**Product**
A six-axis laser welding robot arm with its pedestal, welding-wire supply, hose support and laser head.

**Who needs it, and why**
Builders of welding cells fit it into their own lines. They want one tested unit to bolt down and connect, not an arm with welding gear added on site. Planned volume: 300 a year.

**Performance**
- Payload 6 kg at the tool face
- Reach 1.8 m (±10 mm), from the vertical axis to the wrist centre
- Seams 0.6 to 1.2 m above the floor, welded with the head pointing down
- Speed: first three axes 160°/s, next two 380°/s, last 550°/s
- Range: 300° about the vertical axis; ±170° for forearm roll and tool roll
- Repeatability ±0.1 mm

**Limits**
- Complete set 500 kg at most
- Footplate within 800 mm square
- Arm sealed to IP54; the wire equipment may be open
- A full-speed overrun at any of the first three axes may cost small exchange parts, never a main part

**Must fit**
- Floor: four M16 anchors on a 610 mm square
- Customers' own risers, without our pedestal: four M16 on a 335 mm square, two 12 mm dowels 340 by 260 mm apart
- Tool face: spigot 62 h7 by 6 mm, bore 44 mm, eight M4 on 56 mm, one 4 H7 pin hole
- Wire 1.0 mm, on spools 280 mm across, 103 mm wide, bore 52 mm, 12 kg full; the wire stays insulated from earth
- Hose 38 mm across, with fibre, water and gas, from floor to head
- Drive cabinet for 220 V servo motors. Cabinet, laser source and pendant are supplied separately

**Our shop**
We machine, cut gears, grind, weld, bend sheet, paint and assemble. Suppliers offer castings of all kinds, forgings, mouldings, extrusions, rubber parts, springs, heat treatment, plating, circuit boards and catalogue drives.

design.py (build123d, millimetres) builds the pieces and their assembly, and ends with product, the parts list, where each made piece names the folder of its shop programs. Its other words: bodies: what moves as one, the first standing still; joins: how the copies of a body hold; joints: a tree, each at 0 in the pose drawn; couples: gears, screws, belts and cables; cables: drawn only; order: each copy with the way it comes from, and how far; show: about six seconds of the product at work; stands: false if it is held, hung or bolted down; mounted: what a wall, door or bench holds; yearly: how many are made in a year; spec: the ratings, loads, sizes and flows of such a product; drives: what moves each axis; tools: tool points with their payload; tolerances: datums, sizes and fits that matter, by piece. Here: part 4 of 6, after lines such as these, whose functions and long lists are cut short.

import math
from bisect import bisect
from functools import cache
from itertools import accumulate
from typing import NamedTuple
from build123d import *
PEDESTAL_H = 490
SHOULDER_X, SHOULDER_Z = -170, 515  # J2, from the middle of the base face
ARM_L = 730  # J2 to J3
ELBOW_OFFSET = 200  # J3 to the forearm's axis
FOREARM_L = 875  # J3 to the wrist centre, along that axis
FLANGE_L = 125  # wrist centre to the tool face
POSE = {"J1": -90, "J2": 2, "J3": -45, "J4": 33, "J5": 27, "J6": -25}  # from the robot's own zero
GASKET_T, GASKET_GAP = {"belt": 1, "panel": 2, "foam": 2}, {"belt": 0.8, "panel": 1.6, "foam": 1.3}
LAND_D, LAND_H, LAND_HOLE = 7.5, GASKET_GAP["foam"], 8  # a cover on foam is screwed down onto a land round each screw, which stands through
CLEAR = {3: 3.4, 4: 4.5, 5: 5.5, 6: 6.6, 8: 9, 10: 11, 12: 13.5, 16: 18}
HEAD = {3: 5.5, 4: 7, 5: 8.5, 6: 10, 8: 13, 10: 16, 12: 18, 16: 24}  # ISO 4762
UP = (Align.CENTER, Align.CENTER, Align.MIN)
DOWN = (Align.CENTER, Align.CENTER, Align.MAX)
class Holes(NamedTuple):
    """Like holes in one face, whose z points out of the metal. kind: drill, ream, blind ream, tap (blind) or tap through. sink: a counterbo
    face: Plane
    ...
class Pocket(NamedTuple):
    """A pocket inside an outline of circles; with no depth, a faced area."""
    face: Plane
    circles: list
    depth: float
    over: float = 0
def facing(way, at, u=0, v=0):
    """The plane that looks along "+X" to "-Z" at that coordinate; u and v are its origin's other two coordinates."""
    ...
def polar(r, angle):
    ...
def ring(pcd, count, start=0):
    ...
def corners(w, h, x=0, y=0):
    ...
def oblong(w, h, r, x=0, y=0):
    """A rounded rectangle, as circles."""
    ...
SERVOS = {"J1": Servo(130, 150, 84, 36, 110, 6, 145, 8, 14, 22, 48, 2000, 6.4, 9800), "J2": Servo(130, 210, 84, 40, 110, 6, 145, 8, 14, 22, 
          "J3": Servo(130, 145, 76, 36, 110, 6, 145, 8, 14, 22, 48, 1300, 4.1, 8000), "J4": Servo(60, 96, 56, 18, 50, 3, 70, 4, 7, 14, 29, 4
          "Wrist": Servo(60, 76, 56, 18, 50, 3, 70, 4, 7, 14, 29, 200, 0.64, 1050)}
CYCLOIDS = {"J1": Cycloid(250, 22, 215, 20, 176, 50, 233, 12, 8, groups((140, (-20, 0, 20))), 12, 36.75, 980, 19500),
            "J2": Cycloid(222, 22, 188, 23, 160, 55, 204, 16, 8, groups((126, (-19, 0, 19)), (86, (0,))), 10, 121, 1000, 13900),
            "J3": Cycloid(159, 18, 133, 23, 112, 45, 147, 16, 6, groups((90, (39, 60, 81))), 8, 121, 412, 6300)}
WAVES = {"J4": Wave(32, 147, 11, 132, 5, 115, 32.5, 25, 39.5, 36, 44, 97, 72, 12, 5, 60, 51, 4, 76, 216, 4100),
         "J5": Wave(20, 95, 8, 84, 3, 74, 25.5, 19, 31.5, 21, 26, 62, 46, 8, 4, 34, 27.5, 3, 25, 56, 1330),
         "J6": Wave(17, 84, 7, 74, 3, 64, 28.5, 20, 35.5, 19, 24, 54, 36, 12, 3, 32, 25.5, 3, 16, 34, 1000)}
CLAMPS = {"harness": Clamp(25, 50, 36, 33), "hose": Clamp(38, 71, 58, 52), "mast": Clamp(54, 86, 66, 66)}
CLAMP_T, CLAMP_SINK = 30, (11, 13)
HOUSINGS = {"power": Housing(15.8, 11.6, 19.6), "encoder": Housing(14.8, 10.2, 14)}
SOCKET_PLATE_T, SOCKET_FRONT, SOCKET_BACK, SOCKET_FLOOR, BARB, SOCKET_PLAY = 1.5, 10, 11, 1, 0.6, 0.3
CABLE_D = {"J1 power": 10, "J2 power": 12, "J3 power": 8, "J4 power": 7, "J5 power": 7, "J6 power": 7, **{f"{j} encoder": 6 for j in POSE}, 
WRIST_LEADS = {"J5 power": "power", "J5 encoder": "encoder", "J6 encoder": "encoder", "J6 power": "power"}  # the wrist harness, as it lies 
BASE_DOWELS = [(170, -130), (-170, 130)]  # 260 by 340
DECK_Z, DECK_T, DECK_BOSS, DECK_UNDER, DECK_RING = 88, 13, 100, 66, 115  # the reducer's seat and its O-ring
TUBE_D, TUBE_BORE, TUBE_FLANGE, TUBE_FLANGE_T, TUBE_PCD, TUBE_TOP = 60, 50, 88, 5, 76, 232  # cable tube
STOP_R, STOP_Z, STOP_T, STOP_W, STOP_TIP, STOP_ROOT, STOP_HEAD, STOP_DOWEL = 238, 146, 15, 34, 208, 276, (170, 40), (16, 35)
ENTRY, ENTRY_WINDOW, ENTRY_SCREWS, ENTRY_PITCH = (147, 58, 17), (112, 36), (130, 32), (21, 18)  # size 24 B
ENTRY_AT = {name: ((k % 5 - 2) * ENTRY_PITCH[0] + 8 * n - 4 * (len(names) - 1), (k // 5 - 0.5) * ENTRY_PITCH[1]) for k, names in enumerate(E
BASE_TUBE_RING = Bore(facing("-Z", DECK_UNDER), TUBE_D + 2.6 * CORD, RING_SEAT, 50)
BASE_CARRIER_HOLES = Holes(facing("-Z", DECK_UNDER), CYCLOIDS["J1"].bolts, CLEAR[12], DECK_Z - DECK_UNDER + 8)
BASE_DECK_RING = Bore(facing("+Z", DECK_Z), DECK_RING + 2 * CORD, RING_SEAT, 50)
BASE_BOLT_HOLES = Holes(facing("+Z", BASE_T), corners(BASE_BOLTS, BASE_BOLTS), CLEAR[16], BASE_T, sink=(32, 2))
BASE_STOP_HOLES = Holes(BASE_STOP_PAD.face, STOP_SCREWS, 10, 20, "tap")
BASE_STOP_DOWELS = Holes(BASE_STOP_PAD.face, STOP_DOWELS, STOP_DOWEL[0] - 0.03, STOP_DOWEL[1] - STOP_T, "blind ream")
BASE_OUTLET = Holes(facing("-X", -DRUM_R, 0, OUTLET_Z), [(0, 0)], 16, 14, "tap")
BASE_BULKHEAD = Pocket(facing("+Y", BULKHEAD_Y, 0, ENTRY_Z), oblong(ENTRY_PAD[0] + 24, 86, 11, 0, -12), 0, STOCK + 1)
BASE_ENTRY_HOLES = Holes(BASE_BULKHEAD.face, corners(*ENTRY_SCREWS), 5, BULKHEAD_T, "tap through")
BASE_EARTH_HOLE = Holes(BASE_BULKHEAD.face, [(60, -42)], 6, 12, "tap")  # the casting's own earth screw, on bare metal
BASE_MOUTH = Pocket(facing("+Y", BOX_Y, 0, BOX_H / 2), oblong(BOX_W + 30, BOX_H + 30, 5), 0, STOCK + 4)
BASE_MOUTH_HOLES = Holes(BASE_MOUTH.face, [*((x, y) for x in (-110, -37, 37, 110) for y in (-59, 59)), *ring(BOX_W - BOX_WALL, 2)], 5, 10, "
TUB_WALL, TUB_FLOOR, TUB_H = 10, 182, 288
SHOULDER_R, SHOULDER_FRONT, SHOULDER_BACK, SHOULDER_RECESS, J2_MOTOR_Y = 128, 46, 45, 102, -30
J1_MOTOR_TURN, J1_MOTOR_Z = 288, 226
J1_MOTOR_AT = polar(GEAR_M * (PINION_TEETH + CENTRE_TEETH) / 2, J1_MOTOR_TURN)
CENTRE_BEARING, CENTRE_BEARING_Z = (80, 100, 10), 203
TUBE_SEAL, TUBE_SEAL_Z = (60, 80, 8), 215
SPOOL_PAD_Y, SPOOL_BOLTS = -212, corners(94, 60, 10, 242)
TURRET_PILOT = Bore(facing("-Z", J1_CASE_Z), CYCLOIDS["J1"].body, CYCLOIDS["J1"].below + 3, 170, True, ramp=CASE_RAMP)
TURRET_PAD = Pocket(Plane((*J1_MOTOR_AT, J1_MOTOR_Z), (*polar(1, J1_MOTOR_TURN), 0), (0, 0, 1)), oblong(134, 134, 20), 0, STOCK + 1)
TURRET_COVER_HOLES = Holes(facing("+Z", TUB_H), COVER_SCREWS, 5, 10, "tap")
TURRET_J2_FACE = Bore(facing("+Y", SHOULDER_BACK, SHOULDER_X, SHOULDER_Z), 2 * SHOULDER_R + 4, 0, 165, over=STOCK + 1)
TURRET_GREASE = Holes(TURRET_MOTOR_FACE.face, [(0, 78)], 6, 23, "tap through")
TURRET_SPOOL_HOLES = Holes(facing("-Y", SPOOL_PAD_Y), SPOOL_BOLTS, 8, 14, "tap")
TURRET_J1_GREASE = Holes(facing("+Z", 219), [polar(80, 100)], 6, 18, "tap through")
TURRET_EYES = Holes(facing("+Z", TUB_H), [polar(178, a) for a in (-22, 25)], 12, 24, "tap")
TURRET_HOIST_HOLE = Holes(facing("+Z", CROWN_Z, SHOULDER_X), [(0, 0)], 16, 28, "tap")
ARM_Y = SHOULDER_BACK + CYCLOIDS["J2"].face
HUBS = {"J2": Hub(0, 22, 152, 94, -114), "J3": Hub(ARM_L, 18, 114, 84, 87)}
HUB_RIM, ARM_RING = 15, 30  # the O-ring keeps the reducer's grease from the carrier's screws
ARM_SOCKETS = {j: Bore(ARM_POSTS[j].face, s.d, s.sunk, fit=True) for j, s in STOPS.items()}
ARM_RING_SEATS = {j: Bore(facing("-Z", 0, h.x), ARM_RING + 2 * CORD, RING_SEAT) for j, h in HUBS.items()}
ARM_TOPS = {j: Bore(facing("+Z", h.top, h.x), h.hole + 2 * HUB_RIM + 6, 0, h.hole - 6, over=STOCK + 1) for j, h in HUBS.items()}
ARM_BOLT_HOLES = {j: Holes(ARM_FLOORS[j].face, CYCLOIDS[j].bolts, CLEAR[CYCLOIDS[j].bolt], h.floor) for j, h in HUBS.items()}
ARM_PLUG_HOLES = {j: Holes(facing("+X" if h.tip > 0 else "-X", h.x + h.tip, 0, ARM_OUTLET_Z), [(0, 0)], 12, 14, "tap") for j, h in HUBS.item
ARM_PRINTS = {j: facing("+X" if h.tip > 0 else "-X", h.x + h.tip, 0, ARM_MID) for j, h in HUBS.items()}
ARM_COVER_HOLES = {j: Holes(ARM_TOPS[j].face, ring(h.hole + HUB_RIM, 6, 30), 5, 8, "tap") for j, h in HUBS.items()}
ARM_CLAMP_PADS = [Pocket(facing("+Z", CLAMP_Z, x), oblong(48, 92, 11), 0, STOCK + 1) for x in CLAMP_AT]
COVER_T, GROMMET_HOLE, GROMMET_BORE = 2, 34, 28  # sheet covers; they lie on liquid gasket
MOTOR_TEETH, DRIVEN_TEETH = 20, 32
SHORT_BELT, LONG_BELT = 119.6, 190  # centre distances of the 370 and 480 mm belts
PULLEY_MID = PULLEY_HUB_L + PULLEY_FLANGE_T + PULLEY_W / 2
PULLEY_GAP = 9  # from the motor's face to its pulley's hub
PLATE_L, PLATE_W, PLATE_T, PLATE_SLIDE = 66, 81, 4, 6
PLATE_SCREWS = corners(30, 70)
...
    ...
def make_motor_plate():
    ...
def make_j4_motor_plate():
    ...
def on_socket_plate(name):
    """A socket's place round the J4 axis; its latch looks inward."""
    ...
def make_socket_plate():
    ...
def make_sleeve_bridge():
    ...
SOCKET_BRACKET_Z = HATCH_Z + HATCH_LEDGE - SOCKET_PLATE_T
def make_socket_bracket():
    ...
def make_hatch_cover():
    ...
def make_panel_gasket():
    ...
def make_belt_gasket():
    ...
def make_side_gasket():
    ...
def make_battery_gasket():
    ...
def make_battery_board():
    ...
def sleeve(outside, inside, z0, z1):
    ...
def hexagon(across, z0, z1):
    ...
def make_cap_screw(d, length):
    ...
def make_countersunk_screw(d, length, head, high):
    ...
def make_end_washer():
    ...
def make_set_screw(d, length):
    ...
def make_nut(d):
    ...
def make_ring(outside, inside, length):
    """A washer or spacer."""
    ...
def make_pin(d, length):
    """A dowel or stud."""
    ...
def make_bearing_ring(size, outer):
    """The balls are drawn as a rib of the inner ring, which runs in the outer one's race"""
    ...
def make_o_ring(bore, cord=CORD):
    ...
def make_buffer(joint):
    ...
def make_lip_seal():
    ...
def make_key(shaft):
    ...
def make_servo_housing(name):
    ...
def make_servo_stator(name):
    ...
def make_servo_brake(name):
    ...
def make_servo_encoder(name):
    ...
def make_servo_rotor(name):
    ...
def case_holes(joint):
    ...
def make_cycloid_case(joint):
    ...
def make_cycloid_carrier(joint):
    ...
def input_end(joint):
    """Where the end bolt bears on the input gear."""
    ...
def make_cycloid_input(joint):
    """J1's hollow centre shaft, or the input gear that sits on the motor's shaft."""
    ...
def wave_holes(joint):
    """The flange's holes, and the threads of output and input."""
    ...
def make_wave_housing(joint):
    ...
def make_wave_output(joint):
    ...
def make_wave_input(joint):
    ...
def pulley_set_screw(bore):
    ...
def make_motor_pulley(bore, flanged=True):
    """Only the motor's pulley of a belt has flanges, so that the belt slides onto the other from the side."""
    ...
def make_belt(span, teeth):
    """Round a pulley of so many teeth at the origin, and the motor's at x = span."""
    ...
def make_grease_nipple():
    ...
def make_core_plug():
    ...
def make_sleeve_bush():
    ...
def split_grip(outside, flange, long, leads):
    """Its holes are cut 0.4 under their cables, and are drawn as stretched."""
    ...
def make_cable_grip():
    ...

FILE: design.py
@cache
def make_mast_grip():
    return split_grip(CLAMPS["mast"].bore + MAST_GRIP_SQUEEZE, MAST_GRIP_RIM, CLAMP_T, IN_TUBE)


@cache
def make_lead_clamp():
    """Its two ribbed halves and their tapped cover plate are drawn as one"""
    long, wide, high = LEAD_CLAMP
    with BuildPart() as part:
        extrude(outline(oblong(long, wide, 2)), high)
        machine(LEAD_CLAMP_HOLES, *(Holes(facing("+X", long / 2, y, LEAD_Z - ROOM_FLOOR), [(0, 0)], CABLE_D[name], long) for name, y in IN_LEAD_CLAMP.items()))
    return part.part


def make_grommet(hole=GROMMET_HOLE, bore=GROMMET_BORE, bead=GROMMET_HOLE + 5, sheet=COVER_T):
    return turned(half_section([(bead, 0), (hole, sheet), (hole + 5, sheet + 3)], [(bore, sheet + 3)], -3, 0))


@cache
def make_clamp(kind):
    c = CLAMPS[kind]
    with BuildPart() as part:
        extrude(outline(oblong(CLAMP_T, c.wide, 8)), c.high)
        machine(CLAMP_BOLTS[kind], Holes(facing("+X", CLAMP_T / 2, 0, c.high / 2), [(0, 0)], c.bore, CLAMP_T))
    return part.part


@cache
def make_entry_frame():
    """Its two halves, gasket and ten grommets are drawn as one"""
    wide, high, thick = ENTRY
    with BuildPart() as part:
        with BuildSketch():
            RectangleRounded(wide, high, 5)
            with Locations(*BASE_ENTRY_HOLES.at):
                Circle(CLEAR[5] / 2, mode=Mode.SUBTRACT)
            for name, at in ENTRY_AT.items():
                with Locations(at):
                    Circle(CABLE_D[name] / 2, mode=Mode.SUBTRACT)
        extrude(amount=thick)
    return part.part


@cache
def make_tube_entry():
    """Its slit closes as the barb passes the cover; the bristles are left out"""
    bore, hole, neck, rim_r, top = TUBE_ENTRY_BORE / 2, TUBE_ENTRY_D / 2, (TUBE_ENTRY_D - TUBE_ENTRY_PLAY) / 2, TUBE_ENTRY_RIM / 2, TURRET_COVER_T + TUBE_ENTRY_PROUD
    with BuildPart() as part:
        with BuildSketch(Plane.XZ) as half:
            Polygon((bore, -TUBE_ENTRY_PROUD), (neck - 2 * BARB, -TUBE_ENTRY_PROUD), (hole + BARB, -TUBE_ENTRY_PLAY), (neck, -TUBE_ENTRY_PLAY), (neck, TURRET_COVER_T), (rim_r, TURRET_COVER_T),
                    (rim_r, top), (bore, top), align=None)
            fillet(half.vertices().group_by(Axis.X)[0], TUBE_ENTRY_PROUD)
        revolve(axis=Axis.Z)
        with Locations((-hole, 0)):
            Box(hole, TUBE_ENTRY_SLIT, 3 * top, mode=Mode.SUBTRACT)
    return part.part


@cache
def make_multipole(k, columns, rows, pin):
    """Its contacts are drawn alike"""
    (span, across), (wide, high) = PLUG_SCREWS[k], PLUG_CUTOUTS[k]
    with BuildPart() as part:
        extrude(outline(oblong(span + 10, across + 11, 4)), 4)
        extrude(outline(oblong(span - 11, 42, 5)), 29)
        extrude(outline(oblong(wide - 4, high - 2, 3)), -PLUG_DEEP)
        with Locations((0, 0, 29)):
            Box(wide - 4, 30, 14, align=DOWN, mode=Mode.SUBTRACT)
        with Locations((0, 0, 15)):  # contacts
            with GridLocations((wide - 14) / columns, 24 / rows, columns, rows):
                Cylinder(pin / 2, 10, align=UP)
        with Locations((0, 23, 20), (0, -23, 20)):  # locking levers
            Box(wide - 12, 4, 14)
        machine(Holes(facing("+Z", 4), corners(span, across), CLEAR[4], 4))
    return part.part


@cache
def make_round_socket():
    return turned(half_section([(SOCKET_D, 0), (26, 3), (SOCKET_D, 14)], [(6, 4), (16, 14)], -PLUG_DEEP))


@cache
def make_lead_socket(kind):
    """The plate's face is z = 0; the contacts and their keys are left out"""
    wide, high, _ = HOUSINGS[kind]
    with BuildPart() as part:
        extrude(outline(oblong(wide, high, 0.6)).translate((0, 0, -SOCKET_BACK)), SOCKET_BACK + SOCKET_FRONT)
        with Locations((0, 0, -SOCKET_PLATE_T)):  # stop behind the plate
            Box(wide - 4, high + 4 * BARB, 1.2, align=DOWN)
        with BuildSketch(Plane.YZ):  # barbs before it
            Polygon((-high / 2 - BARB, 0.1), (high / 2 + BARB, 0.1), (high / 2, 3), (-high / 2, 3), align=None)
        extrude(amount=wide / 2 - 4, both=True)
        with Locations((0, 0, SOCKET_FLOOR)):
            Box(wide - 2, high - 2, SOCKET_FRONT, align=UP, mode=Mode.SUBTRACT)
        with Locations((0, -high / 2, SOCKET_FRONT - 2)):  # window for the latch
            Box(4.4, 3, 2.4, align=DOWN, mode=Mode.SUBTRACT)
    return part.part


@cache
def make_lead_plug(kind):
    wide, high, long = HOUSINGS[kind]
    wall, hook, root = -high / 2, SOCKET_FRONT - 2.1, SOCKET_FLOOR + long
    with BuildPart() as part:
        with Locations((0, 0, SOCKET_FLOOR)):
            Box(wide - 2.2, high - 2.2, long, align=UP)
        with BuildSketch(Plane.YZ):  # latch
            Polygon((0, root), (wall - 1.4, root), (wall - 1.4, hook - 2), (wall - 0.4, hook - 2), (wall + BARB, hook), (wall - 0.4, hook), (wall - 0.4, root - 1.5), (0, root - 1.5), align=None)
        extrude(amount=2, both=True)
    return part.part


@cache
def make_angled_plug():
    reach, high = J4_PLUG_END
    with BuildPart() as part:
        add(turned(half_section([(J4_PLUG_D, 1), (15, high + 8)], None, -J4_PLUG_STEM)))
        add(turned(half_section([(13, reach)]), at=facing("+X", 0, 0, high)))
    return part.part


@cache
def make_post():
    with BuildPart() as part:
        add([hexagon(7, 0, POST_L), sleeve(4, 0, -POST_STUD, 0)])
        add(sleeve(4, 0, POST_L - 10, POST_L), mode=Mode.SUBTRACT)
    return part.part


@cache
def make_socket_nut():
    with BuildPart() as part:
        add(hexagon(25, 0, 3))
        Hole(SOCKET_D / 2)
    return part.part


@cache
def make_earth_lug():
    with BuildPart() as part:
        extrude(outline([(0, 0, 6), (LUG_L - 4, 0, 1.7)]), LUG_T)
        Hole(3.2)
        add(sleeve(4, 2.4, LUG_L - 4.8, LUG_L).moved(facing("+X", 0, 0, 2).location))
    return part.part


@cache
def make_battery_pack():
    with BuildPart() as part:
        extrude(outline(oblong(PACK_SCREWS + 9, 14, 4)), 2)
        extrude(outline(oblong(54, 32, 3)), 18)
        machine(Holes(facing("+Z", 2), [(-PACK_SCREWS / 2, 0), (PACK_SCREWS / 2, 0)], CLEAR[3], 2))
    return part.part


@cache
def make_spindle():
    return turned(half_section([(12, ARM_T + 3), (60, SPOOL_Z - 7), (20, SPOOL_Z + SPOOL_W - 10)], None, -16))


@cache
def make_spool_hub():
    end = SPOOL_Z + SPOOL_W
    with BuildPart() as part:
        add(turned(half_section([(110, SPOOL_Z), (SPOOL_BORE - 0.5, end - 1), (40, end + 16)], None, SPOOL_Z - 7)))
        add(sleeve(20.1, 0, 0, end - 9), mode=Mode.SUBTRACT)
    return part.part


@cache
def make_spool_nut():
    with BuildPart() as part:
        with BuildSketch():
            Circle(36)
            with PolarLocations(44, 6):
                Circle(14, mode=Mode.SUBTRACT)
            Circle(20, mode=Mode.SUBTRACT)
        extrude(amount=16)
    return part.part


@cache
def make_spool():
    with BuildPart() as part:
        add(turned(half_section([(SPOOL_D, 8), (140, SPOOL_W - 8), (SPOOL_D, SPOOL_W)], [(132, SPOOL_W)], 0, 1)))
        add(sleeve(SPOOL_BORE + 9, SPOOL_BORE, 0, SPOOL_W))
        with PolarLocations(48.5, 6, 15):  # spokes
            Box(38, 3, SPOOL_W - 2, align=UP)
        add(sleeve(SPOOL_D - 12, 146, SPOOL_W - 4, SPOOL_W), mode=Mode.SUBTRACT)
        with Locations((0, 0, SPOOL_W - 4)):  # ribs on the outer cheek
            with PolarLocations((SPOOL_D + 134) / 4, 36):
                Box((SPOOL_D - 150) / 2, 2.5, 3.5, align=UP)
    return part.part


@cache
def make_wire_coil():
    return sleeve(215, 140, 8, SPOOL_W - 8)


@cache
def make_spool_guard():
    with BuildPart() as part:
        add(turned([(6.5, 0), (GUARD_D / 2 - 4, 0), (GUARD_D / 2, SPOOL_Z + SPOOL_W - 8), (GUARD_D / 2 - 3, SPOOL_Z + SPOOL_W - 8), (GUARD_D / 2 - 7, 3), (6.5, 3)]))
        with BuildSketch(Plane.XY.offset(3)):  # the wall is open where the wire leaves
            Polygon((0, 0), *(polar(GUARD_D, turn) for turn in GUARD_OPEN), align=None)
        extrude(amount=SPOOL_Z + SPOOL_W, mode=Mode.SUBTRACT)
        with BuildSketch(Plane.XY.offset(CONDUIT_AT[1])):
            Polygon((0, 0), polar(GUARD_D, 0), polar(GUARD_D, GUARD_NOTCH), align=None)
        extrude(amount=GUARD_NOTCH_W / 2, both=True, mode=Mode.SUBTRACT)
    return part.part


@cache
def make_coupling(length):
    """The end fitting of a wire conduit; a plastic lining runs through it, and is drawn as one with it"""
    with BuildPart() as part:
        add(turned(half_section([(COUPLING_THREAD, 0), (15, 0.4 * length), (18, 0.55 * length), (15, length)], [(3, length)], -18)))
        add(hexagon(19, 0, 10))
        Hole(1.5)
    return part.part


@cache
def make_liner_coupling():
    """It is screwed on the wire guide, and its collet nut grips the liner."""
    with BuildPart() as part:
        add([hexagon(10, 0, 8), turned(half_section([(9, 14), (12, LINER_COUPLING_L)], None, 8))])
        add([sleeve(GUIDE_D, 0, 0, GUIDE_THREAD), sleeve(2, 0, 0, LINER_COUPLING_L)], mode=Mode.SUBTRACT)
    return part.part


@cache
def make_liner_gland():
    with BuildPart() as part:
        add([turned(half_section([(COUPLING_THREAD, 0), (13, GLAND_L)], None, -8)), hexagon(15, 0, 5), hexagon(15, 9, GLAND_L - 4)])
        Hole(LINER_D / 2)
    return part.part


@cache
def make_cross_slide():
    """Two dovetail slides, each with a feed screw of 0.5 a turn and a locking screw; they are drawn locked, as one"""
    foot, foot_t = STAGE_FOOT
    with BuildPart() as part:
        extrude(outline(oblong(foot, STAGE_W, 2)), foot_t)
        Box(STAGE_W - 1, STAGE_W - 1, STAGE_H, align=UP)
        for z, feed, lock in ((STAGE_H - 18, "-Y", "-X"), (STAGE_H - 7, "+X", "-Y")):
            add(turned(half_section([(4, STAGE_W / 2 + 4), (9, STAGE_W / 2 + 13)]), at=facing(feed, 0, 0, z)))
            add(turned(half_section([(3, STAGE_W / 2 + 2), (5, STAGE_W / 2 + 6)]), at=facing(lock, 0, 7, z + 2)))
        machine(STAGE_BOLTS, STAGE_HOLES)
    return part.part


@cache
def make_wire_tip():
    bore = WIRE_D / 2 + 0.1
    return turned([(GUIDE_D / 2, -TIP_THREAD), (4.5, -TIP_THREAD), (4.5, 3), (1.5, TIP_L - TIP_THREAD), (bore, TIP_L - TIP_THREAD), (bore, 2), (1.2, 0), (GUIDE_D / 2, 0)])


def arm_spots(side):
    """The pivot, the roll and the pressure screw of the wire drive's pressure arm on that side."""
    x, y = ROLL_X[side > 0], WIRE_Y + ROLL_D / 2
    return [(x + side * out, y + up) for out, up in (ARM_PIVOT, (0, 0), PRESSURE_AT)]


@cache
def make_pressure_arm(side):
    """It is drawn shut, and its swing for threading the wire is left out"""
    pivot, roll, end = arm_spots(side)
    with BuildPart() as part:
        extrude(outline([(*pivot, 6), (*roll, 9), (*end, 4)][::side]).translate((0, 0, WIRE_Z - 9)), PRESSURE_ARM_T, dir=(0, 0, -1))
        with Locations((*roll, WIRE_Z - 9)):
            Cylinder(5, 16, align=UP)
        with Locations((*end, WIRE_Z + 9)):
            Box(16, 8, 18 + PRESSURE_ARM_T, align=DOWN)
        machine(Holes(facing("+Z", WIRE_Z), [pivot], 6.1, 20), Holes(facing("+Y", end[1] + 4, end[0], WIRE_Z), [(0, 0)], CLEAR[6], 8))
    return part.part


@cache
def make_pressure_knob():
    """The spring lies in its sleeve."""
    return turned([(3, 0), (6, 0), (6, 15), (8.5, 15), (8.5, 48), (7.5, 49), (0, 49), (0, 40), (3, 40)])


@cache
def make_feed_body():
    floor = WIRE_Z - 9 - PRESSURE_ARM_T
    with BuildPart() as part:
        extrude(outline(oblong(140, 86, 8, 7, -20)).translate((0, 0, FRAME_T + INSULATOR_T)), WIRE_Z - 9 - FRAME_T - INSULATOR_T)
        machine(Pocket(facing("+Z", WIRE_Z - 9), oblong(160, 40, 2, 7, WIRE_Y + 26), PRESSURE_ARM_T))
        for side in (-1, 1):
            pivot, _, (x, _) = arm_spots(side)
            with Locations((x, WIRE_Y - 3, WIRE_Z)):  # wire guide block, and the stem of the pressure knob
                Box(16, 38, 18)
            add(turned(half_section([(6, 55)]), at=facing("+Y", 0, x, WIRE_Z)))
            with Locations((*pivot, floor)):
                Cylinder(3, PRESSURE_ARM_T, align=UP)
        with Locations((sum(ROLL_X) / 2, WIRE_Y - ROLL_D - 6, WIRE_Z - 9)):  # cap of the drive gear
            Cylinder(11, 10, align=UP)
        for x, y in GEARBOX_SCREWS:  # their heads
            add(turned(half_section([(HEAD[5], 4)]), at=facing("+Z", WIRE_Z - 9, x, y)))
            add(hexagon(4, WIRE_Z - 8, WIRE_Z).translate((x, y, 0)), mode=Mode.SUBTRACT)
        with Locations(*[(*p, WIRE_Z - 9) for p in ROLLS[::2]]):
            Cylinder(5, 16, align=UP)
        add(turned(half_section([(FEED_MOTOR_D - 8, -70), (FEED_MOTOR_D - 0.5, FRAME_T + 8)], None, -88, 2), at=facing("+Z", 0, *FEED_MOTOR_AT)))
        machine(FEED_HOLES, Holes(facing("+X", 90, WIRE_Y, WIRE_Z), [(0, 0)], 3, 180))
    return part.part


@cache
def make_feed_roll():
    with BuildPart() as part:
        rim = (ROLL_D - ROLL_GAP) / 2
        add(turned([(0, 0.2), (rim, 0.2), (rim, 9 - ROLL_GROOVE), (rim - ROLL_GROOVE, 9), (rim, 9 + ROLL_GROOVE), (rim, 17.5), (rim - 0.5, 18), (8, 18), (8, 25.5), (7.5, 26), (0, 26)]))
        Cylinder(5.03, 16.2, align=UP, mode=Mode.SUBTRACT)
    return part.part


@cache
def make_display():
    with BuildPart() as part:
        extrude(outline(oblong(*BEZEL, 2)), 4)
        extrude(outline(oblong(DISPLAY_WINDOW[0] - 1, DISPLAY_WINDOW[1] - 1, 4)), -22)
        machine(Pocket(facing("+Z", 4), oblong(*SCREEN, 1), 1), Holes(facing("+Z", 4), CASE_DISPLAY_HOLES.at, CLEAR[3], 4))
    return part.part


@cache
def make_screen(w, h):
    with BuildPart() as part:
        extrude(outline(oblong(w, h, 1)), 1)
    return part.part


@cache
def make_eye_bolt():
    with BuildPart() as part:
        add(turned(half_section([(6, 0), (12, 5)], None, -34)))
        with Locations(Pos(0, 0, 14) * Rot(90, 0, 0)):
            Torus(9, 2.5)
    return part.part


@cache
def make_lifting_eye():
    d, long, collar, outside, inside, high = LIFTING_EYE
    with BuildPart() as part:
        add(turned([(0, -long), (d / 2 - 1, -long), (d / 2, 1 - long), (d / 2, 0), (collar / 2, 0), (collar / 2, 4.5), (3.4, 10), (0, 10)]))
        with Locations(Pos(0, 0, high - outside / 2) * Rot(90, 0, 0)):
            Torus((outside + inside) / 4, (outside - inside) / 4)
        add(sleeve(collar, d, -2, 0), mode=Mode.SUBTRACT)
    return part.part

@cache
def make_head_body():
    """Along z, the way of the beam: collimator, mirror housing with the wobble motor, cover glass drawer, focus tube."""
    with BuildPart() as part:
        extrude(outline(oblong(2 * HEAD_HALF, 66, 4)).translate((0, 0, 48)), 156)
        with Locations((-HEAD_HALF - 33, 0, MOTOR_BOX_END)):
            Box(70, 2 * MOTOR_BOX_HALF, 66, align=DOWN)
        extrude(facing("+X", HEAD_HALF, 0, HEAD_PANEL_AT[1]) * outline(oblong(*HEAD_PANEL[::-1], 6)), HEAD_PANEL_AT[0] - HEAD_HALF)  # the display's case
        with Locations((0, -36, 188), (0, -36, 76)):
            Box(44, 8, 16)
        add(turned(half_section([(34, 46)], None, 30), at=facing("-Y", 0, 0, 135)))
        add(turned([(0, 204), (21, 204), (21, 232), (9, 244), (9, HEAD_TIP - 26), (0, HEAD_TIP - 26)]))
        machine(HEAD_HOLES, HEAD_DOWEL_HOLES, HEAD_STAGE_HOLES, Holes(facing("-Y", -MOTOR_BOX_HALF, -HEAD_HALF - 35, 158), corners(50, 50), 6, 2))
    return part.part


@cache
def make_head_collar():
    with BuildPart() as part:
        extrude(outline(oblong(66, 70, 8, 3)).translate((0, 0, 18)), 30)
        with Locations((36, 0, 48)):
            Box(12, 30, 26, align=UP)
    return part.part


@cache
def make_head_connector():
    with BuildPart() as part:
        add(turned(half_section([(36, -58), (46, -34), (40, -14), (52, 18)], None, -88, 1)))
        for z in (-46, 2):  # cooling water
            add(turned(half_section([(12, 38)], None, 10), at=facing("-Y", 0, 0, z)))
    return part.part


@cache
def make_head_nozzle():
    return turned([(2.5, HEAD_TIP - 26), (8, HEAD_TIP - 26), (8, HEAD_TIP - 16), (4, HEAD_TIP), (2.5, HEAD_TIP)])


@cache
def make_head_panel():
    with BuildPart() as part:
        extrude(outline(oblong(*HEAD_PANEL, 6)), HEAD_PANEL_T)
        machine(Pocket(facing("+Z", HEAD_PANEL_T), oblong(*HEAD_SCREEN, 1), 1))
    return part.part


def on(place, plane):
    return place * plane.location


def in_seat(place, seat):
    """Where an O-ring lies in its recess."""
    return on(place, seat.face) * Pos(0, 0, -seat.depth / 2)


FLIP = Rot(180, 0, 0)
TOP_PLATE = Pos(0, 0, PEDESTAL_H - TOP_T)
BRACES = [Rot(0, 0, 90 * k) * Pos(BRACE_TOP + COLUMN_H * math.tan(math.radians(BRACE_LEAN)), 0, PEDESTAL_T) * Rot(0, -BRACE_LEAN, 0) for k in range(4)]
BASE = TURRET = Pos(0, 0, PEDESTAL_H)
SHOULDER = TURRET * Pos(SHOULDER_X, 0, SHOULDER_Z) * Rot(0, POSE["J2"], 0)
ARM = on(SHOULDER, Plane((0, ARM_Y, 0), (0, 0, 1), (0, 1, 0)))
ELBOW = SHOULDER * Pos(0, 0, ARM_L) * Rot(0, POSE["J3"], 0)
FOREARM = ELBOW * Pos(-FOREARM_L, 0, ELBOW_OFFSET) * Rot(POSE["J4"], 0, 0)
WRIST = FOREARM * Rot(0, -POSE["J5"], 0)
TOOL = on(WRIST, Plane((-FLANGE_L, 0, 0), (0, 0, 1), (-1, 0, 0))) * Rot(0, 0, POSE["J6"])
PANEL = on(BASE, BASE_MOUTH.face) * Pos(0, 0, GASKET_GAP["panel"]) * Rot(0, 0, 180)
EARTH_SEATS = [PANEL * Pos(*EARTH_AT) * FLIP, seats(BASE, BASE_EARTH_HOLE)[0] * Rot(0, 0, 180)]
EARTH_LUGS = [seat * Pos(0, 0, TOOTHED_WASHER[2]) for seat in EARTH_SEATS]
STOP_BLOCK, ENTRY_FRAME = on(BASE, BASE_STOP_HOLES.face), on(BASE, BASE_BULKHEAD.face)
BATTERY_LID = on(PANEL, PANEL_COVER_HOLES.face) * Pos(0, 0, LAND_H)
STOP_SOCKETS = {j: on(ARM, socket.face) for j, socket in ARM_SOCKETS.items()}
ARM_OUTLETS = [on(ARM, hole.face) * Pos(0, 0, -1) for hole in ARM_PLUG_HOLES.values()]
CORE_PLUGS = [on(ARM, plane) for plane in ARM_PRINTS.values()]
HARNESS_CLAMP = on(TURRET, HARNESS_CLAMP_HOLES.face) * Pos(0, 0, TUB_H)
MAST = TURRET * Pos(MAST_X, 0, TUB_H + TURRET_COVER_T)
MAST_HEAD = MAST * Pos(0, 0, MAST_H) * Rot(0, -MAST_MITRE, 0)
MAST_CLAMP, RETURN_CLAMP = on(MAST_HEAD, MAST_PLATE_HOLES.face), on(MAST, MAST_HOLES.face)
MAST_NUTS = seats(MAST, MAST_HOLES, -MAST_WALL - MAST_SPACER[2])
MAST_GRIP = MAST_CLAMP * Pos(CLAMP_T / 2, 0, CLAMPS["mast"].high / 2) * Rot(0, 90, 0) * Rot(0, 0, POSE["J1"])
HAND_HOLES = {j: on(ARM, ARM_TOPS[j].face) for j in HUBS}
PORTS = [on(ELBOW, port.face) for port in ELBOW_PORTS]

# Drives: a motor's z is its shaft, a reducer's z looks toward its output
BELT_CASE_FLOOR = on(ELBOW, belt_plane(CASE_FLOOR))
CHANNELS = {j: on(FOREARM, facing(way, side * CHANNEL_Y)) for j, (way, side, span) in SIDES.items()}
MOTORS = {"J1": on(TURRET, TURRET_PAD.face) * Rot(0, 0, -90) * FLIP, "J2": on(TURRET, Plane((SHOULDER_X, J2_MOTOR_Y, SHOULDER_Z), (0, 0, -1), (0, 1, 0))),
          "J3": on(ELBOW, Plane((0, J3_MOTOR_Y, 0), (0, 0, -1), (0, 1, 0))), "J4": BELT_CASE_FLOOR * Pos(SHORT_BELT, 0), **{j: CHANNELS[j] * Pos(SIDES[j][2], 0) for j in SIDES}}
J4_PLUGS = {kind: on(MOTORS["J4"], socket) * Rot(0, 0, turn) for (kind, socket), turn in zip(J4_SOCKETS.items(), (45, 0))}
PINION_PLACE = TURRET * Pos(*J1_MOTOR_AT, PINION_Z) * Rot(0, 0, PINION_TURN)
ROTORS = {**MOTORS, **{j: MOTORS[j] * Rot(0, 0, 180) for j in WAVES}, "J1": PINION_PLACE * Pos(0, 0, J1_MOTOR_Z - PINION_Z) * FLIP}
CASES = {"J1": on(TURRET, TURRET_PILOT.face), "J2": on(TURRET, TURRET_J2_FACE.face), "J3": on(ELBOW, ELBOW_J3_FACE.face), "J4": on(ELBOW, ELBOW_J4_SEAT.face),
         "J5": on(FOREARM, facing("+Y", J5_OUTPUT - WAVES["J5"].face)), "J6": on(WRIST, WRIST_NOSE_FACE.face)}
ADAPTER_PLACE = on(FOREARM, facing("-X", FOREARM_L + J4_OUTPUT))
BRIDGE = BELT_CASE_FLOOR * Pos(0, 0, POST_L)
CABLE_GRIP = BRIDGE * Pos(0, 0, BRIDGE_T) * Rot(0, 0, SOCKET_TURN)
HATCH_COVER, SOCKET_BRACKET, LEAD_CLAMP_PLACE = on(FOREARM, HATCH_FACE.face), FOREARM * Pos(SOCKETS_X, 0, SOCKET_BRACKET_Z), FOREARM * Pos(LEAD_CLAMP_X, 0, ROOM_FLOOR)
LEAD_SOCKETS = {name: [BELT_CASE_FLOOR * Pos(0, 0, SOCKET_PLATE_T) * on_socket_plate(name), on(FOREARM, facing("+X", SOCKETS_X, y, LEAD_Z))] for name, y in FOREARM_SOCKETS.items()}  # in elbow and forearm
SOCKETS = {kind: [LEAD_SOCKETS[name][end] for end in (0, 1) for name in WRIST_LEADS if WRIST_LEADS[name] == kind] for kind in HOUSINGS}
FLANGE = TOOL * Pos(0, 0, -TOOL_FLANGE_T)
OUTPUTS = {"J1": CASES["J1"], **{j: ARM * Pos(HUBS[j].x, 0, -CYCLOIDS[j].face) for j in HUBS}, "J4": ADAPTER_PLACE * Pos(0, 0, -WAVES["J4"].face),
           "J5": on(WRIST, facing("+Y", J5_OUTPUT - WAVES["J5"].face)), "J6": FLANGE * Pos(0, 0, -WAVES["J6"].face)}
INPUTS = {**CASES, **{j: MOTORS[j] * Pos(0, 0, MOTOR_TO_SEAT[j]) for j in HUBS}, "J4": on(ELBOW, belt_plane(J4_SEAT)) * FLIP}
DRIVE_SHAFT = on(ELBOW, belt_plane(J4_INPUT))
DRIVEN_PULLEYS = {"J4": DRIVE_SHAFT * Pos(0, 0, J4_SHAFT_L), "J5": CASES["J5"] * Pos(0, 0, -WAVES["J5"].input_end) * FLIP}
MOTOR_PULLEYS = [MOTORS["J4"] * Pos(0, 0, J4_BELT_MID + PULLEY_MID) * FLIP, *(MOTORS[j] * Pos(0, 0, PULLEY_GAP) for j in SIDES)]
CROSS_PULLEY = CHANNELS["J6"] * Pos(0, 0, PULLEY_GAP)
CROSS_AXIS, NOSE_AXIS = on(WRIST, facing("+Y", 0)), on(WRIST, facing("-X", 0))
MITRE_GEARS = [on(FOREARM, facing("+Y", 0)), NOSE_AXIS]
WRIST_KEYS = [place * Pos(0, 0, z) * Rot(0, 0, 180) for place, z in ((MITRE_GEARS[0], MITRE_KEY_Z), (MITRE_GEARS[0], PULLEY_KEY_Z), (NOSE_AXIS, MITRE_KEY_Z))]
WRIST_INLET, WRIST_OUTLET = seats(WRIST, WRIST_GREASE)
SHAFT_BEARINGS = [CROSS_AXIS * Pos(0, 0, z) for z in (SEAT_FROM, SEAT_TO - SHAFT_BEARING[2])]
BEARINGS = {"Centre": (CENTRE_BEARING, TURRET * Pos(0, 0, CENTRE_BEARING_Z)), "Drive shaft": (J4_BEARING, BELT_CASE_FLOOR * Pos(0, 0, -J4_BEARING[2])),
            "Cheek": (CHEEK_BEARING, CROSS_AXIS * Pos(0, 0, CHEEK_BEARING_Y))}
SIDE_COVERS = [on(FOREARM, cut.face) * Pos(0, 0, LAND_H) for cut in FORK_CHANNELS.values()]
BELT_COVER = on(ELBOW, ELBOW_RIM.face) * Pos(0, 0, GASKET_GAP["belt"])
GASKET = {kind: Pos(0, 0, -(t + GASKET_GAP[kind]) / 2) for kind, t in GASKET_T.items()}  # under its cover

# Welding outfit
BRACKET = on(TURRET, Plane((SPOOL_AT[0], SPOOL_PAD_Y, SPOOL_AT[1]), (polar(1, SPOOL_LEAN)[0], 0, -polar(1, SPOOL_LEAN)[1]), (0, -1, 0)))
FOOT = ELBOW * Pos(0, 0, PAD_Z)
FRAME = on(ELBOW, facing("-Y", FRAME_BACK, FRAME_X, FRAME_Z))
CASE = on(ELBOW, facing("+Y", CASE_FACE_Y, FRAME_X, CASE_Z))
LID, DISPLAY = CASE * Pos(0, 0, CASE_DEEP) * FLIP, on(CASE, CASE_DISPLAY_HOLES.face)
CLINCH_NUTS = [p * FLIP for place, holes in [(CASE, CASE_DISPLAY_HOLES), *((LID, side) for side in LID_SIDE_HOLES)] for p in seats(place, holes, -CASE_T)]
BOOM_ARM = on(ELBOW, Plane((BOOM_X, 0, BOOM_Z), (0, 0, 1), (-1, 0, 0)))
BOOM_NUT = on(BOOM_ARM, BOOM_EYE.face)
SPOOL_COUPLING = on(BRACKET, facing("+Y", BRACKET_TOP, *CONDUIT_AT))
FEED_COUPLINGS = [on(FRAME, facing(way, side * FRAME_W / 2, WIRE_Y, WIRE_Z)) for way, side in (("+X", 1), ("-X", -1))]
FEED_ROLLS = [FRAME * Pos(*p, WIRE_Z - 9) for p in ROLLS]
FEED_SEATS = seats(FRAME, FEED_HOLES, FRAME_T + INSULATOR_T)
PRESSURE_KNOBS = [on(FRAME, facing("+Y", y + 4, x, WIRE_Z)) for side in (-1, 1) for x, y in arm_spots(side)[2:]]
HOSE_CLAMPS = [*(on(ARM, pad.face) for pad in ARM_CLAMP_PADS), on(FRAME, FRAME_CLAMP_HOLES.face)]
LASER = TOOL * HEAD_FRAME
LASER_PANEL = on(LASER, Plane((HEAD_PANEL_AT[0], 0, HEAD_PANEL_AT[1]), (0, 0, 1), (1, 0, 0)))
HEAD_DOWELS = [seats(TOOL, holes, -holes.depth)[0] for holes in (MOUNT_DOWELS, BLOCK_HEAD_DOWELS)]
DIAMOND_PINS = [seats(TOOL, holes)[1] for holes in (MOUNT_DOWELS, BLOCK_HEAD_DOWELS)]
LINER_GLAND = seats(TOOL, BLOCK_GLAND_HOLE)[0]
STAGE = LASER * STAGE_FRAME
STEADY = STAGE * Pos(0, -STAGE_ASIDE, STAGE_H)
LASER_SPOT = LASER * Pos(0, 0, FOCUS) * Rot(0, 0, GUIDE_TURN) * Rot(0, -GUIDE_TILT, 0)  # its z is the wire's way
WIRE_TIP = LASER_SPOT * Pos(0, 0, TIP_THREAD - TIP_L - STICK_OUT)
GUIDE = WIRE_TIP * Pos(0, 0, -GUIDE_L)
LINER_COUPLING = GUIDE * Pos(0, 0, GUIDE_THREAD) * FLIP
GUIDE_SCREW = on(STEADY, facing("+Y", GUIDE_D / 2 + 8, 0, STEADY_T / 2))
PINION_WASHER = PINION_PLACE * FLIP


def motor_seats(joint):
    s = SERVOS.get(joint, SERVOS["Wrist"])
    return seats(MOTORS[joint], Holes(facing("-Z", -s.flange_t), ring(s.pcd, 4, 45), CLEAR[s.screw], s.flange_t))


def plate_seats(joint):
    return [MOTORS[joint] * Pos(*p, PLATE_T) for p in PLATE_SCREWS]


# Cap screws: thread, length, and where their heads bear. They are class 12.9, and go in with a locker that also seals their threads
SCREWS = {
    "Base bolt": (16, 45, seats(BASE, BASE_BOLT_HOLES, BOLT_WASHER[2])),
    "Tube screw": (4, 12, seats(BASE, CABLE_TUBE_BOLTS)),
    "Entry screw": (5, 25, seats(BASE, BASE_ENTRY_HOLES, ENTRY[2])),
    "Base earth screw": (6, 12, [EARTH_LUGS[1] * Pos(0, 0, LUG_T)]),
    "Stop screw": (10, 30, seats(STOP_BLOCK, STOP_BLOCK_BOLTS)),
    "Panel screw": (5, 12, seats(BASE, BASE_MOUTH_HOLES, GASKET_GAP["panel"] + PANEL_T)),
    "Connector screw": (4, 8, seats(PANEL, PANEL_PLUG_HOLES, 4)),
    "Earth screw": (6, 12, [PANEL * Pos(*EARTH_AT, PANEL_T)]),
    "Battery screw": (3, 6, seats(PANEL, PANEL_PACK_HOLES, 2)),
    "Battery board screw": (3, 12, seats(PANEL, PANEL_BOARD_HOLES, BOARD_POST + BOARD_T)),
    "Battery cover screw": (4, 8, seats(BATTERY_LID, BATTERY_COVER_HOLES)),
    "J1 carrier screw": (12, 45, seats(BASE, BASE_CARRIER_HOLES)),
    "J1 case screw": (8, 40, seats(CASES["J1"], case_holes("J1"))),
    "Centre gear screw": (5, 30, seats(TURRET, CENTRE_GEAR_BOLTS)),
    "J1 motor screw": (8, 25, motor_seats("J1")),
    "Turret cover screw": (5, 10, seats(TURRET, TURRET_COVER_HOLES, TURRET_COVER_T)),
    "Harness clamp screw": (6, 35, seats(HARNESS_CLAMP, CLAMP_BOLTS["harness"])),
    "Mast clamp screw": (6, 60, seats(MAST_CLAMP, CLAMP_BOLTS["mast"])),
    "Return clamp screw": (6, 60, seats(RETURN_CLAMP, CLAMP_BOLTS["harness"])),
    "J2 case screw": (8, 40, seats(CASES["J2"], case_holes("J2"))),
    "J2 carrier screw": (10, 40, seats(ARM, ARM_BOLT_HOLES["J2"])),
    "J2 end bolt": (6, END_BOLT, [INPUTS["J2"] * Pos(0, 0, input_end("J2"))]),
    "J2 motor screw": (8, 25, motor_seats("J2")),
    "Hand hole screw": (5, 8, [p for j in HUBS for p in seats(ARM, ARM_COVER_HOLES[j], COVER_T)]),
    "Hose clamp screw": (6, 55, [p for clamp in HOSE_CLAMPS[:2] for p in seats(clamp, CLAMP_BOLTS["hose"])]),
    "J3 case screw": (6, 30, seats(CASES["J3"], case_holes("J3"))),
    "J3 carrier screw": (8, 35, seats(ARM, ARM_BOLT_HOLES["J3"])),
    "J3 end bolt": (6, END_BOLT, [INPUTS["J3"] * Pos(0, 0, input_end("J3"))]),
    "J3 motor screw": (8, 30, motor_seats("J3")),
    "Front port screw": (4, 8, seats(ELBOW, ELBOW_PORT_HOLES[0], COVER_T)),
    "Rear port screw": (4, 8, seats(ELBOW, ELBOW_PORT_HOLES[1], COVER_T)),
    "J4 case screw": (5, 20, seats(CASES["J4"], wave_holes("J4")[0])),
    "Drive shaft screw": (4, 12, seats(DRIVE_SHAFT, J4_SHAFT_BOLTS)),
    "J4 pulley screw": (3, 8, seats(DRIVEN_PULLEYS["J4"], PULLEY_BOLTS["J4"])),
    "J4 motor screw": (4, 12, motor_seats("J4")),
    "J4 plate screw": (4, 12, plate_seats("J4")),
    "Belt cover screw": (4, 16, seats(ELBOW, ELBOW_COVER_HOLES, GASKET_GAP["belt"] + COVER_FLANGE)),
    "Adapter screw": (5, 16, seats(ADAPTER_PLACE, ADAPTER_BOLTS)),
    "Socket plate screw": (4, 10, seats(ELBOW, ELBOW_SOCKET_HOLES, SOCKET_PLATE_T)),
    "Bridge screw": (4, 8, seats(ELBOW, ELBOW_POST_HOLES, POST_L + BRIDGE_T)),
    "Socket bracket screw": (3, 6, seats(FOREARM, HATCH_BRACKET_HOLES, SOCKET_PLATE_T)),

    "Lead clamp screw": (4, 20, seats(FOREARM, HATCH_CLAMP_HOLES)),
    "Hatch screw": (4, 8, seats(FOREARM, HATCH_HOLES, COVER_T)),
    "Forearm screw": (6, 30, [p * Pos(0, 0, -ROOT_HOLES.depth) * FLIP for p in seats(FOREARM, ROOT_HOLES)]),
    "J5 case screw": (3, 16, seats(FOREARM, FORK_J5_HOLES, WAVES["J5"].flange_t)),
    "J5 pulley screw": (3, 8, seats(DRIVEN_PULLEYS["J5"], PULLEY_BOLTS["J5"])),
    "J5 motor screw": (4, 12, motor_seats("J5")),
    "J5 plate screw": (4, 10, plate_seats("J5")),
    "J5 cover screw": (4, 16, seats(FOREARM, FORK_COVER_HOLES["J5"], LAND_H + COVER_FLANGE)),
    "J6 motor screw": (4, 12, motor_seats("J6")),
    "J6 plate screw": (4, 10, plate_seats("J6")),
    "J6 cover screw": (4, 16, seats(FOREARM, FORK_COVER_HOLES["J6"], LAND_H + COVER_FLANGE)),
    "Wrist screw": (4, 70, seats(CROSS_AXIS, BEARING_SEAT_BOLTS)),
    "Stub shaft screw": (3, 10, seats(NOSE_AXIS, STUB_SHAFT_BOLTS)),
    "J6 case screw": (3, 12, seats(CASES["J6"], wave_holes("J6")[0])),
    "Flange screw": (3, 10, seats(FLANGE, TOOL_FLANGE_BOLTS)),
    "Mount screw": (4, 16, seats(TOOL, MOUNT_BOLTS)),
    "Head bracket screw": (6, 60, seats(TOOL, BLOCK_BOLTS)),
    "Head screw": (5, 25, seats(TOOL, BLOCK_HEAD_BOLTS)),
    "Cross slide screw": (4, 12, seats(STAGE, STAGE_BOLTS)),
    "Steady screw": (4, 20, seats(STEADY, STEADY_BOLTS)),
    "Spool bracket screw": (8, 16, seats(TURRET, TURRET_SPOOL_HOLES, ARM_T)),
    "Foot screw": (8, 16, seats(ELBOW, ELBOW_PAD_HOLES, FOOT_T)),
    "Feeder screw": (6, 25, [seat * Pos(0, 0, BUSH_T + SMALL_WASHER[2]) for seat in FEED_SEATS]),
    "Feeder clamp screw": (6, 55, seats(HOSE_CLAMPS[2], CLAMP_BOLTS["hose"])),
    "Box screw": (6, 30, seats(FRAME, FRAME_CASE_HOLES, CASE_FOOT + CASE_T)),
    "Display screw": (3, 8, seats(CASE, CASE_DISPLAY_HOLES, 4)),
    "Feeder board screw": (3, 6, seats(LID, LID_BOARD_HOLES, STANDOFF_L - CASE_T + BOARD_T)),
    "Lid screw": (3, 6, [p for side in LID_SIDE_HOLES for p in seats(LID, side, (CASE_W - LID_W) / 2)]),
}
SET_SCREWS = [*(on(p, pulley_set_screw(SERVOS["Wrist"].shaft)) for p in MOTOR_PULLEYS), on(CROSS_PULLEY, pulley_set_screw(SHAFT_BEARING[0]).offset(-FLAT_DEPTH)),
              *(on(p, MITRE_SET_SCREW.offset(-FLAT_DEPTH)) for p in MITRE_GEARS)]
NIPPLES = [*seats(TURRET, TURRET_J1_GREASE), *seats(TURRET, TURRET_GREASE), *seats(ELBOW, ELBOW_GREASE), WRIST_INLET]  # each has a plugged outlet on the far side of its gears


def screws(name):
    d, length, places = SCREWS[name]
    return [place * make_cap_screw(d, length) for place in places]


if __name__ == "__main__":
    assembly = Compound(children=[
        Pos(0, 0, 0) * make_floor_plate(),  # Floor plate-1
        Pos(0, 0, PEDESTAL_T) * make_column(),  # Column-1
        *[p * make_brace() for p in BRACES],  # Brace
        TOP_PLATE * make_top_plate(),  # Top plate-1
        *[Pos(*p) * make_pin(16, ANCHOR_H) for p in FLOOR_HOLES.at],  # Anchor
        *[p * make_ring(*BOLT_WASHER) for p in seats(Pos(), FLOOR_HOLES) + seats(BASE, BASE_BOLT_HOLES)],  # Washer
        *[p * make_nut(16) for p in seats(Pos(), FLOOR_HOLES, BOLT_WASHER[2])],  # Anchor nut
        *[TOP_PLATE * Pos(*p) * make_pin(*DOWEL) for p in BASE_DOWELS],  # Dowel
        BASE * make_base(),  # Base-1
        BASE * make_cable_tube(),  # Cable tube-1
        in_seat(BASE, BASE_TUBE_RING) * make_o_ring(TUBE_D),  # Tube O-ring-1
        in_seat(BASE, BASE_DECK_RING) * make_o_ring(DECK_RING),  # Deck O-ring-1
        on(BASE, BASE_OUTLET.face) * make_set_screw(BASE_OUTLET.d, 10),  # Grease plug-1
        ENTRY_FRAME * make_entry_frame(),  # Entry frame-1
        *screws("Entry screw"),  # Entry screw
        STOP_BLOCK * make_stop_block(),  # Stop block-1
        *[p * make_pin(*STOP_DOWEL) for p in seats(BASE, BASE_STOP_DOWELS, -BASE_STOP_DOWELS.depth)],  # Stop dowel
        PANEL * GASKET["panel"] * make_panel_gasket(),  # Panel gasket-1
        PANEL * make_connector_plate(),  # Connector plate-1
        PANEL * Pos(*PLUG_AT[0], PANEL_T) * make_multipole(0, 8, 4, 2.5),  # Power connector-1
        PANEL * Pos(*PLUG_AT[1], PANEL_T) * make_multipole(1, 7, 6, 1.6),  # Signal connector-1
        *[p * make_ring(*TOOTHED_WASHER) for p in EARTH_SEATS],  # Toothed washer
        *[p * make_earth_lug() for p in EARTH_LUGS],  # Earth lug
        EARTH_LUGS[0] * Pos(0, 0, LUG_T) * make_nut(6),  # Earth nut-1
        *screws("Earth screw"),  # Earth screw
        *screws("Base earth screw"),  # Base earth screw
        PANEL * Pos(*SOCKET_AT, PANEL_T) * make_round_socket(),  # User socket-1
        PANEL * Pos(*SOCKET_AT) * FLIP * make_socket_nut(),  # Socket nut-1
        PANEL * Pos(*PACK_AT, PANEL_T) * make_battery_pack(),  # Battery pack-1
        PANEL * Pos(*BATTERY_BOARD_AT, PANEL_T + BOARD_POST) * make_battery_board(),  # Battery board-1
        *[p * make_ring(*BOARD_SPACER) for p in seats(PANEL, PANEL_BOARD_HOLES)],  # Board spacer
        PANEL * Pos(*BACKUP_LEAD_AT) * make_grommet(*SMALL_GROMMET, PANEL_T),  # Small grommet-1
        BATTERY_LID * GASKET["foam"] * make_battery_gasket(),  # Battery gasket-1
        BATTERY_LID * make_battery_cover(),  # Battery cover-1
        *screws("Battery cover screw"),  # Battery cover screw
        *screws("Base bolt"),  # Base bolt
        *screws("Tube screw"),  # Tube screw
        *screws("Stop screw"),  # Stop screw
        *screws("Panel screw"),  # Panel screw
        *screws("Connector screw"),  # Connector screw
        *screws("Battery screw"),  # Battery screw
        *screws("Battery board screw"),  # Battery board screw
        CASES["J1"] * make_cycloid_case("J1"),  # J1 reducer case-1
        OUTPUTS["J1"] * make_cycloid_carrier("J1"),  # J1 reducer carrier-1
        INPUTS["J1"] * make_cycloid_input("J1"),  # J1 reducer input-1
        CASES["J1"] * Pos(0, 0, CASE_GROOVE) * make_o_ring(CYCLOIDS["J1"].body - 4),  # J1 case O-ring-1
        TURRET * make_centre_gear(),  # Centre gear-1
        BEARINGS["Centre"][1] * make_bearing_ring(BEARINGS["Centre"][0], False),  # Centre bearing inner ring-1
        BEARINGS["Centre"][1] * make_bearing_ring(BEARINGS["Centre"][0], True),  # Centre bearing outer ring-1
        TURRET * Pos(0, 0, TUBE_SEAL_Z) * make_lip_seal(),  # Tube seal-1
        TURRET * make_turret(),  # Turret-1
        MOTORS["J1"] * make_servo_housing("J1"),  # J1 motor housing-1
        MOTORS["J1"] * make_servo_stator("J1"),  # J1 motor stator-1
        MOTORS["J1"] * make_servo_brake("J1"),  # J1 motor brake-1
        MOTORS["J1"] * make_servo_encoder("J1"),  # J1 motor encoder-1
        ROTORS["J1"] * make_servo_rotor("J1"),  # J1 motor rotor-1
        PINION_PLACE * make_pinion(),  # Pinion-1
        PINION_WASHER * make_end_washer(),  # Pinion washer-1
        *[ROTORS[j] * make_key(SERVOS[j].shaft) for j in CYCLOIDS],  # Key
        *[MOTORS[j] * Pos(0, 0, PILOT_GROOVE) * make_o_ring(SERVOS[j].pilot - 4) for j in CYCLOIDS],  # Motor O-ring
        *[p * make_grease_nipple() for p in NIPPLES],  # Grease nipple
        *[p * make_lifting_eye() for p in seats(TURRET, TURRET_EYES)],  # Lifting eye
        on(TURRET, TURRET_HOIST_HOLE.face) * make_set_screw(TURRET_HOIST_HOLE.d, 10),  # Hoist plug-1
        TURRET * Pos(0, 0, TUB_H) * make_turret_cover(),  # Turret cover-1
        TURRET * Pos(0, 0, TUB_H) * make_tube_entry(),  # Tube entry-1
        HARNESS_CLAMP * make_clamp("harness"),  # Harness clamp-1
        RETURN_CLAMP * make_clamp("harness"),  # Harness clamp-2
        MAST * make_cable_mast(),  # Cable mast-1
        MAST_HEAD * make_mast_plate(),  # Mast plate-1
        MAST_CLAMP * make_clamp("mast"),  # Mast clamp-1
        MAST_GRIP * make_mast_grip(),  # Mast grip-1
        *[p * make_ring(*MAST_SPACER) for p in MAST_NUTS],  # Mast spacer
        *screws("J1 carrier screw"),  # J1 carrier screw
        *screws("J1 case screw"),  # J1 case screw
        *screws("Centre gear screw"),  # Centre gear screw
        PINION_WASHER * Pos(0, 0, END_WASHER[2]) * make_countersunk_screw(*END_SCREW),  # Pinion screw-1
        *screws("J1 motor screw"),  # J1 motor screw
        *screws("Turret cover screw"),  # Turret cover screw
        *screws("Harness clamp screw"),  # Harness clamp screw
        *screws("Mast clamp screw"),  # Mast clamp screw
        *screws("Return clamp screw"),  # Return clamp screw
        CASES["J2"] * make_cycloid_case("J2"),  # J2 reducer case-1
        OUTPUTS["J2"] * make_cycloid_carrier("J2"),  # J2 reducer carrier-1
        INPUTS["J2"] * make_cycloid_input("J2"),  # J2 reducer input-1
        CASES["J2"] * Pos(0, 0, CASE_GROOVE) * make_o_ring(CYCLOIDS["J2"].body - 4),  # J2 case O-ring-1
        MOTORS["J2"] * make_servo_housing("J2"),  # J2 motor housing-1
        MOTORS["J2"] * make_servo_stator("J2"),  # J2 motor stator-1
        MOTORS["J2"] * make_servo_brake("J2"),  # J2 motor brake-1
        MOTORS["J2"] * make_servo_encoder("J2"),  # J2 motor encoder-1
        ROTORS["J2"] * make_servo_rotor("J2"),  # J2 motor rotor-1
        ARM * make_lower_arm(),  # Lower arm-1
        HAND_HOLES["J2"] * make_shoulder_cover(),  # Shoulder cover-1
        HAND_HOLES["J3"] * make_elbow_cover(),  # Elbow cover-1
        *[p * make_grommet() for p in [*HAND_HOLES.values(), *PORTS, LID * Pos(*LID_CABLE_AT)]],  # Grommet
        STOP_SOCKETS["J2"] * make_shoulder_stop_pin(),  # Shoulder stop pin-1
        STOP_SOCKETS["J3"] * make_elbow_stop_pin(),  # Elbow stop pin-1
        STOP_SOCKETS["J2"] * make_buffer("J2"),  # Buffer-1
        STOP_SOCKETS["J3"] * make_buffer("J3"),  # Elbow buffer-1
        *[in_seat(ARM, seat) * make_o_ring(ARM_RING) for seat in ARM_RING_SEATS.values()],  # Carrier O-ring
        *[p * make_set_screw(12, 10) for p in ARM_OUTLETS],  # Screw plug
        *[p * make_core_plug() for p in CORE_PLUGS],  # Core plug
        *[p * make_clamp("hose") for p in HOSE_CLAMPS],  # Hose clamp
        *screws("J2 case screw"),  # J2 case screw
        *screws("J2 carrier screw"),  # J2 carrier screw
        *screws("J2 end bolt"),  # J2 end bolt
        *screws("J2 motor screw"),  # J2 motor screw
        *screws("Hand hole screw"),  # Hand hole screw
        *screws("Hose clamp screw"),  # Hose clamp screw
        CASES["J3"] * make_cycloid_case("J3"),  # J3 reducer case-1
        OUTPUTS["J3"] * make_cycloid_carrier("J3"),  # J3 reducer carrier-1
        INPUTS["J3"] * make_cycloid_input("J3"),  # J3 reducer input-1
        CASES["J3"] * Pos(0, 0, CASE_GROOVE) * make_o_ring(CYCLOIDS["J3"].body - 4),  # J3 case O-ring-1
        MOTORS["J3"] * make_servo_housing("J3"),  # J3 motor housing-1
        MOTORS["J3"] * make_servo_stator("J3"),  # J3 motor stator-1
        MOTORS["J3"] * make_servo_brake("J3"),  # J3 motor brake-1
        MOTORS["J3"] * make_servo_encoder("J3"),  # J3 motor encoder-1
        ROTORS["J3"] * make_servo_rotor("J3"),  # J3 motor rotor-1
        ELBOW * make_elbow_housing(),  # Elbow housing-1
        *[p * make_port_plate() for p in PORTS],  # Port plate
        *screws("J3 case screw"),  # J3 case screw
        *screws("J3 carrier screw"),  # J3 carrier screw
        *screws("J3 end bolt"),  # J3 end bolt
        *screws("J3 motor screw"),  # J3 motor screw
        *screws("Front port screw"),  # Front port screw
        *screws("Rear port screw"),  # Rear port screw
        CASES["J4"] * make_wave_housing("J4"),  # J4 reducer case-1
        OUTPUTS["J4"] * make_wave_output("J4"),  # J4 reducer output-1
        INPUTS["J4"] * make_wave_input("J4"),  # J4 reducer input-1
        MOTORS["J4"] * make_servo_housing("J4"),  # J4 motor housing-1
        MOTORS["J4"] * make_servo_stator("J4"),  # J4 motor stator-1
        MOTORS["J4"] * make_servo_brake("J4"),  # J4 motor brake-1
        MOTORS["J4"] * make_servo_encoder("J4"),  # J4 motor encoder-1
        ROTORS["J4"] * make_servo_rotor("J4"),  # J4 motor rotor-1
        DRIVE_SHAFT * make_drive_shaft(),  # Drive shaft-1
        BEARINGS["Drive shaft"][1] * make_bearing_ring(BEARINGS["Drive shaft"][0], False),  # Drive shaft bearing inner ring-1
        BEARINGS["Drive shaft"][1] * make_bearing_ring(BEARINGS["Drive shaft"][0], True),  # Drive shaft bearing outer ring-1
        J4_PLUGS["encoder"] * make_angled_plug(),  # J4 plug-1
        J4_PLUGS["power"] * make_angled_plug(),  # J4 power plug-1
        MOTORS["J4"] * make_j4_motor_plate(),  # J4 motor plate-1
        *[MOTORS[j] * make_motor_plate() for j in SIDES],  # Motor plate
        *[ROTORS[j] * make_key(SERVOS["Wrist"].shaft) for j in WAVES],  # Small key
        *[p * make_motor_pulley(SERVOS["Wrist"].shaft) for p in MOTOR_PULLEYS],  # Motor pulley
        DRIVEN_PULLEYS["J4"] * make_j4_pulley(),  # J4 pulley-1
        DRIVEN_PULLEYS["J5"] * make_driven_pulley(),  # Driven pulley-1
        *[p * make_set_screw(4, 5) for p in SET_SCREWS],  # Set screw
        BELT_CASE_FLOOR * Pos(0, 0, J4_BELT_MID) * make_belt(SHORT_BELT, DRIVEN_TEETH),  # Short belt-1
        BELT_COVER * GASKET["belt"] * make_belt_gasket(),  # Belt gasket-1
        BELT_COVER * make_belt_cover(),  # Belt cover-1
        ADAPTER_PLACE * make_forearm_adapter(),  # Forearm adapter-1
        ADAPTER_PLACE * Pos(0, 0, ADAPTER_T + 4) * make_sleeve_bush(),  # Sleeve bush-1
        CABLE_GRIP * FLIP * make_cable_sleeve(),  # Cable sleeve-1
        BRIDGE * make_sleeve_bridge(),  # Sleeve bridge-1
        CABLE_GRIP * make_cable_grip(),  # Cable grip-1
        *[p * make_post() for p in seats(ELBOW, ELBOW_POST_HOLES)],  # Post
        BELT_CASE_FLOOR * make_socket_plate(),  # Socket plate-1
        SOCKET_BRACKET * make_socket_bracket(),  # Socket bracket-1
        *[p * make_lead_socket("power") for p in SOCKETS["power"]],  # Motor socket
        *[p * make_lead_plug("power") for p in SOCKETS["power"]],  # Motor plug
        *[p * make_lead_socket("encoder") for p in SOCKETS["encoder"]],  # Encoder socket
        *[p * make_lead_plug("encoder") for p in SOCKETS["encoder"]],  # Encoder plug
        LEAD_CLAMP_PLACE * make_lead_clamp(),  # Lead clamp-1
        HATCH_COVER * make_hatch_cover(),  # Hatch cover-1
        *screws("Socket plate screw"),  # Socket plate screw
        *screws("Bridge screw"),  # Bridge screw
        *screws("Socket bracket screw"),  # Socket bracket screw
        *screws("Lead clamp screw"),  # Lead clamp screw
        *screws("Hatch screw"),  # Hatch screw
        *screws("J4 case screw"),  # J4 case screw
        *screws("Drive shaft screw"),  # Drive shaft screw
        *screws("J4 pulley screw"),  # J4 pulley screw
        *screws("J4 motor screw"),  # J4 motor screw
        *screws("J4 plate screw"),  # J4 plate screw
        *screws("Belt cover screw"),  # Belt cover screw
        *screws("Adapter screw"),  # Adapter screw
        *screws("Forearm screw"),  # Forearm screw
        FOREARM * make_forearm(),  # Forearm-1
        *[p * GASKET["foam"] * make_side_gasket() for p in SIDE_COVERS],  # Side gasket
        *[p * make_side_cover() for p in SIDE_COVERS],  # Side cover
        CASES["J5"] * make_wave_housing("J5"),  # J5 reducer case-1
        OUTPUTS["J5"] * make_wave_output("J5"),  # J5 reducer output-1
        INPUTS["J5"] * make_wave_input("J5"),  # J5 reducer input-1
        *[MOTORS[j] * make_servo_housing("Wrist") for j in SIDES],  # Wrist motor housing
        *[MOTORS[j] * make_servo_stator("Wrist") for j in SIDES],  # Wrist motor stator
        *[MOTORS[j] * make_servo_brake("Wrist") for j in SIDES],  # Wrist motor brake
        *[MOTORS[j] * make_servo_encoder("Wrist") for j in SIDES],  # Wrist motor encoder

        *[ROTORS[j] * make_servo_rotor("Wrist") for j in SIDES],  # Wrist motor rotor
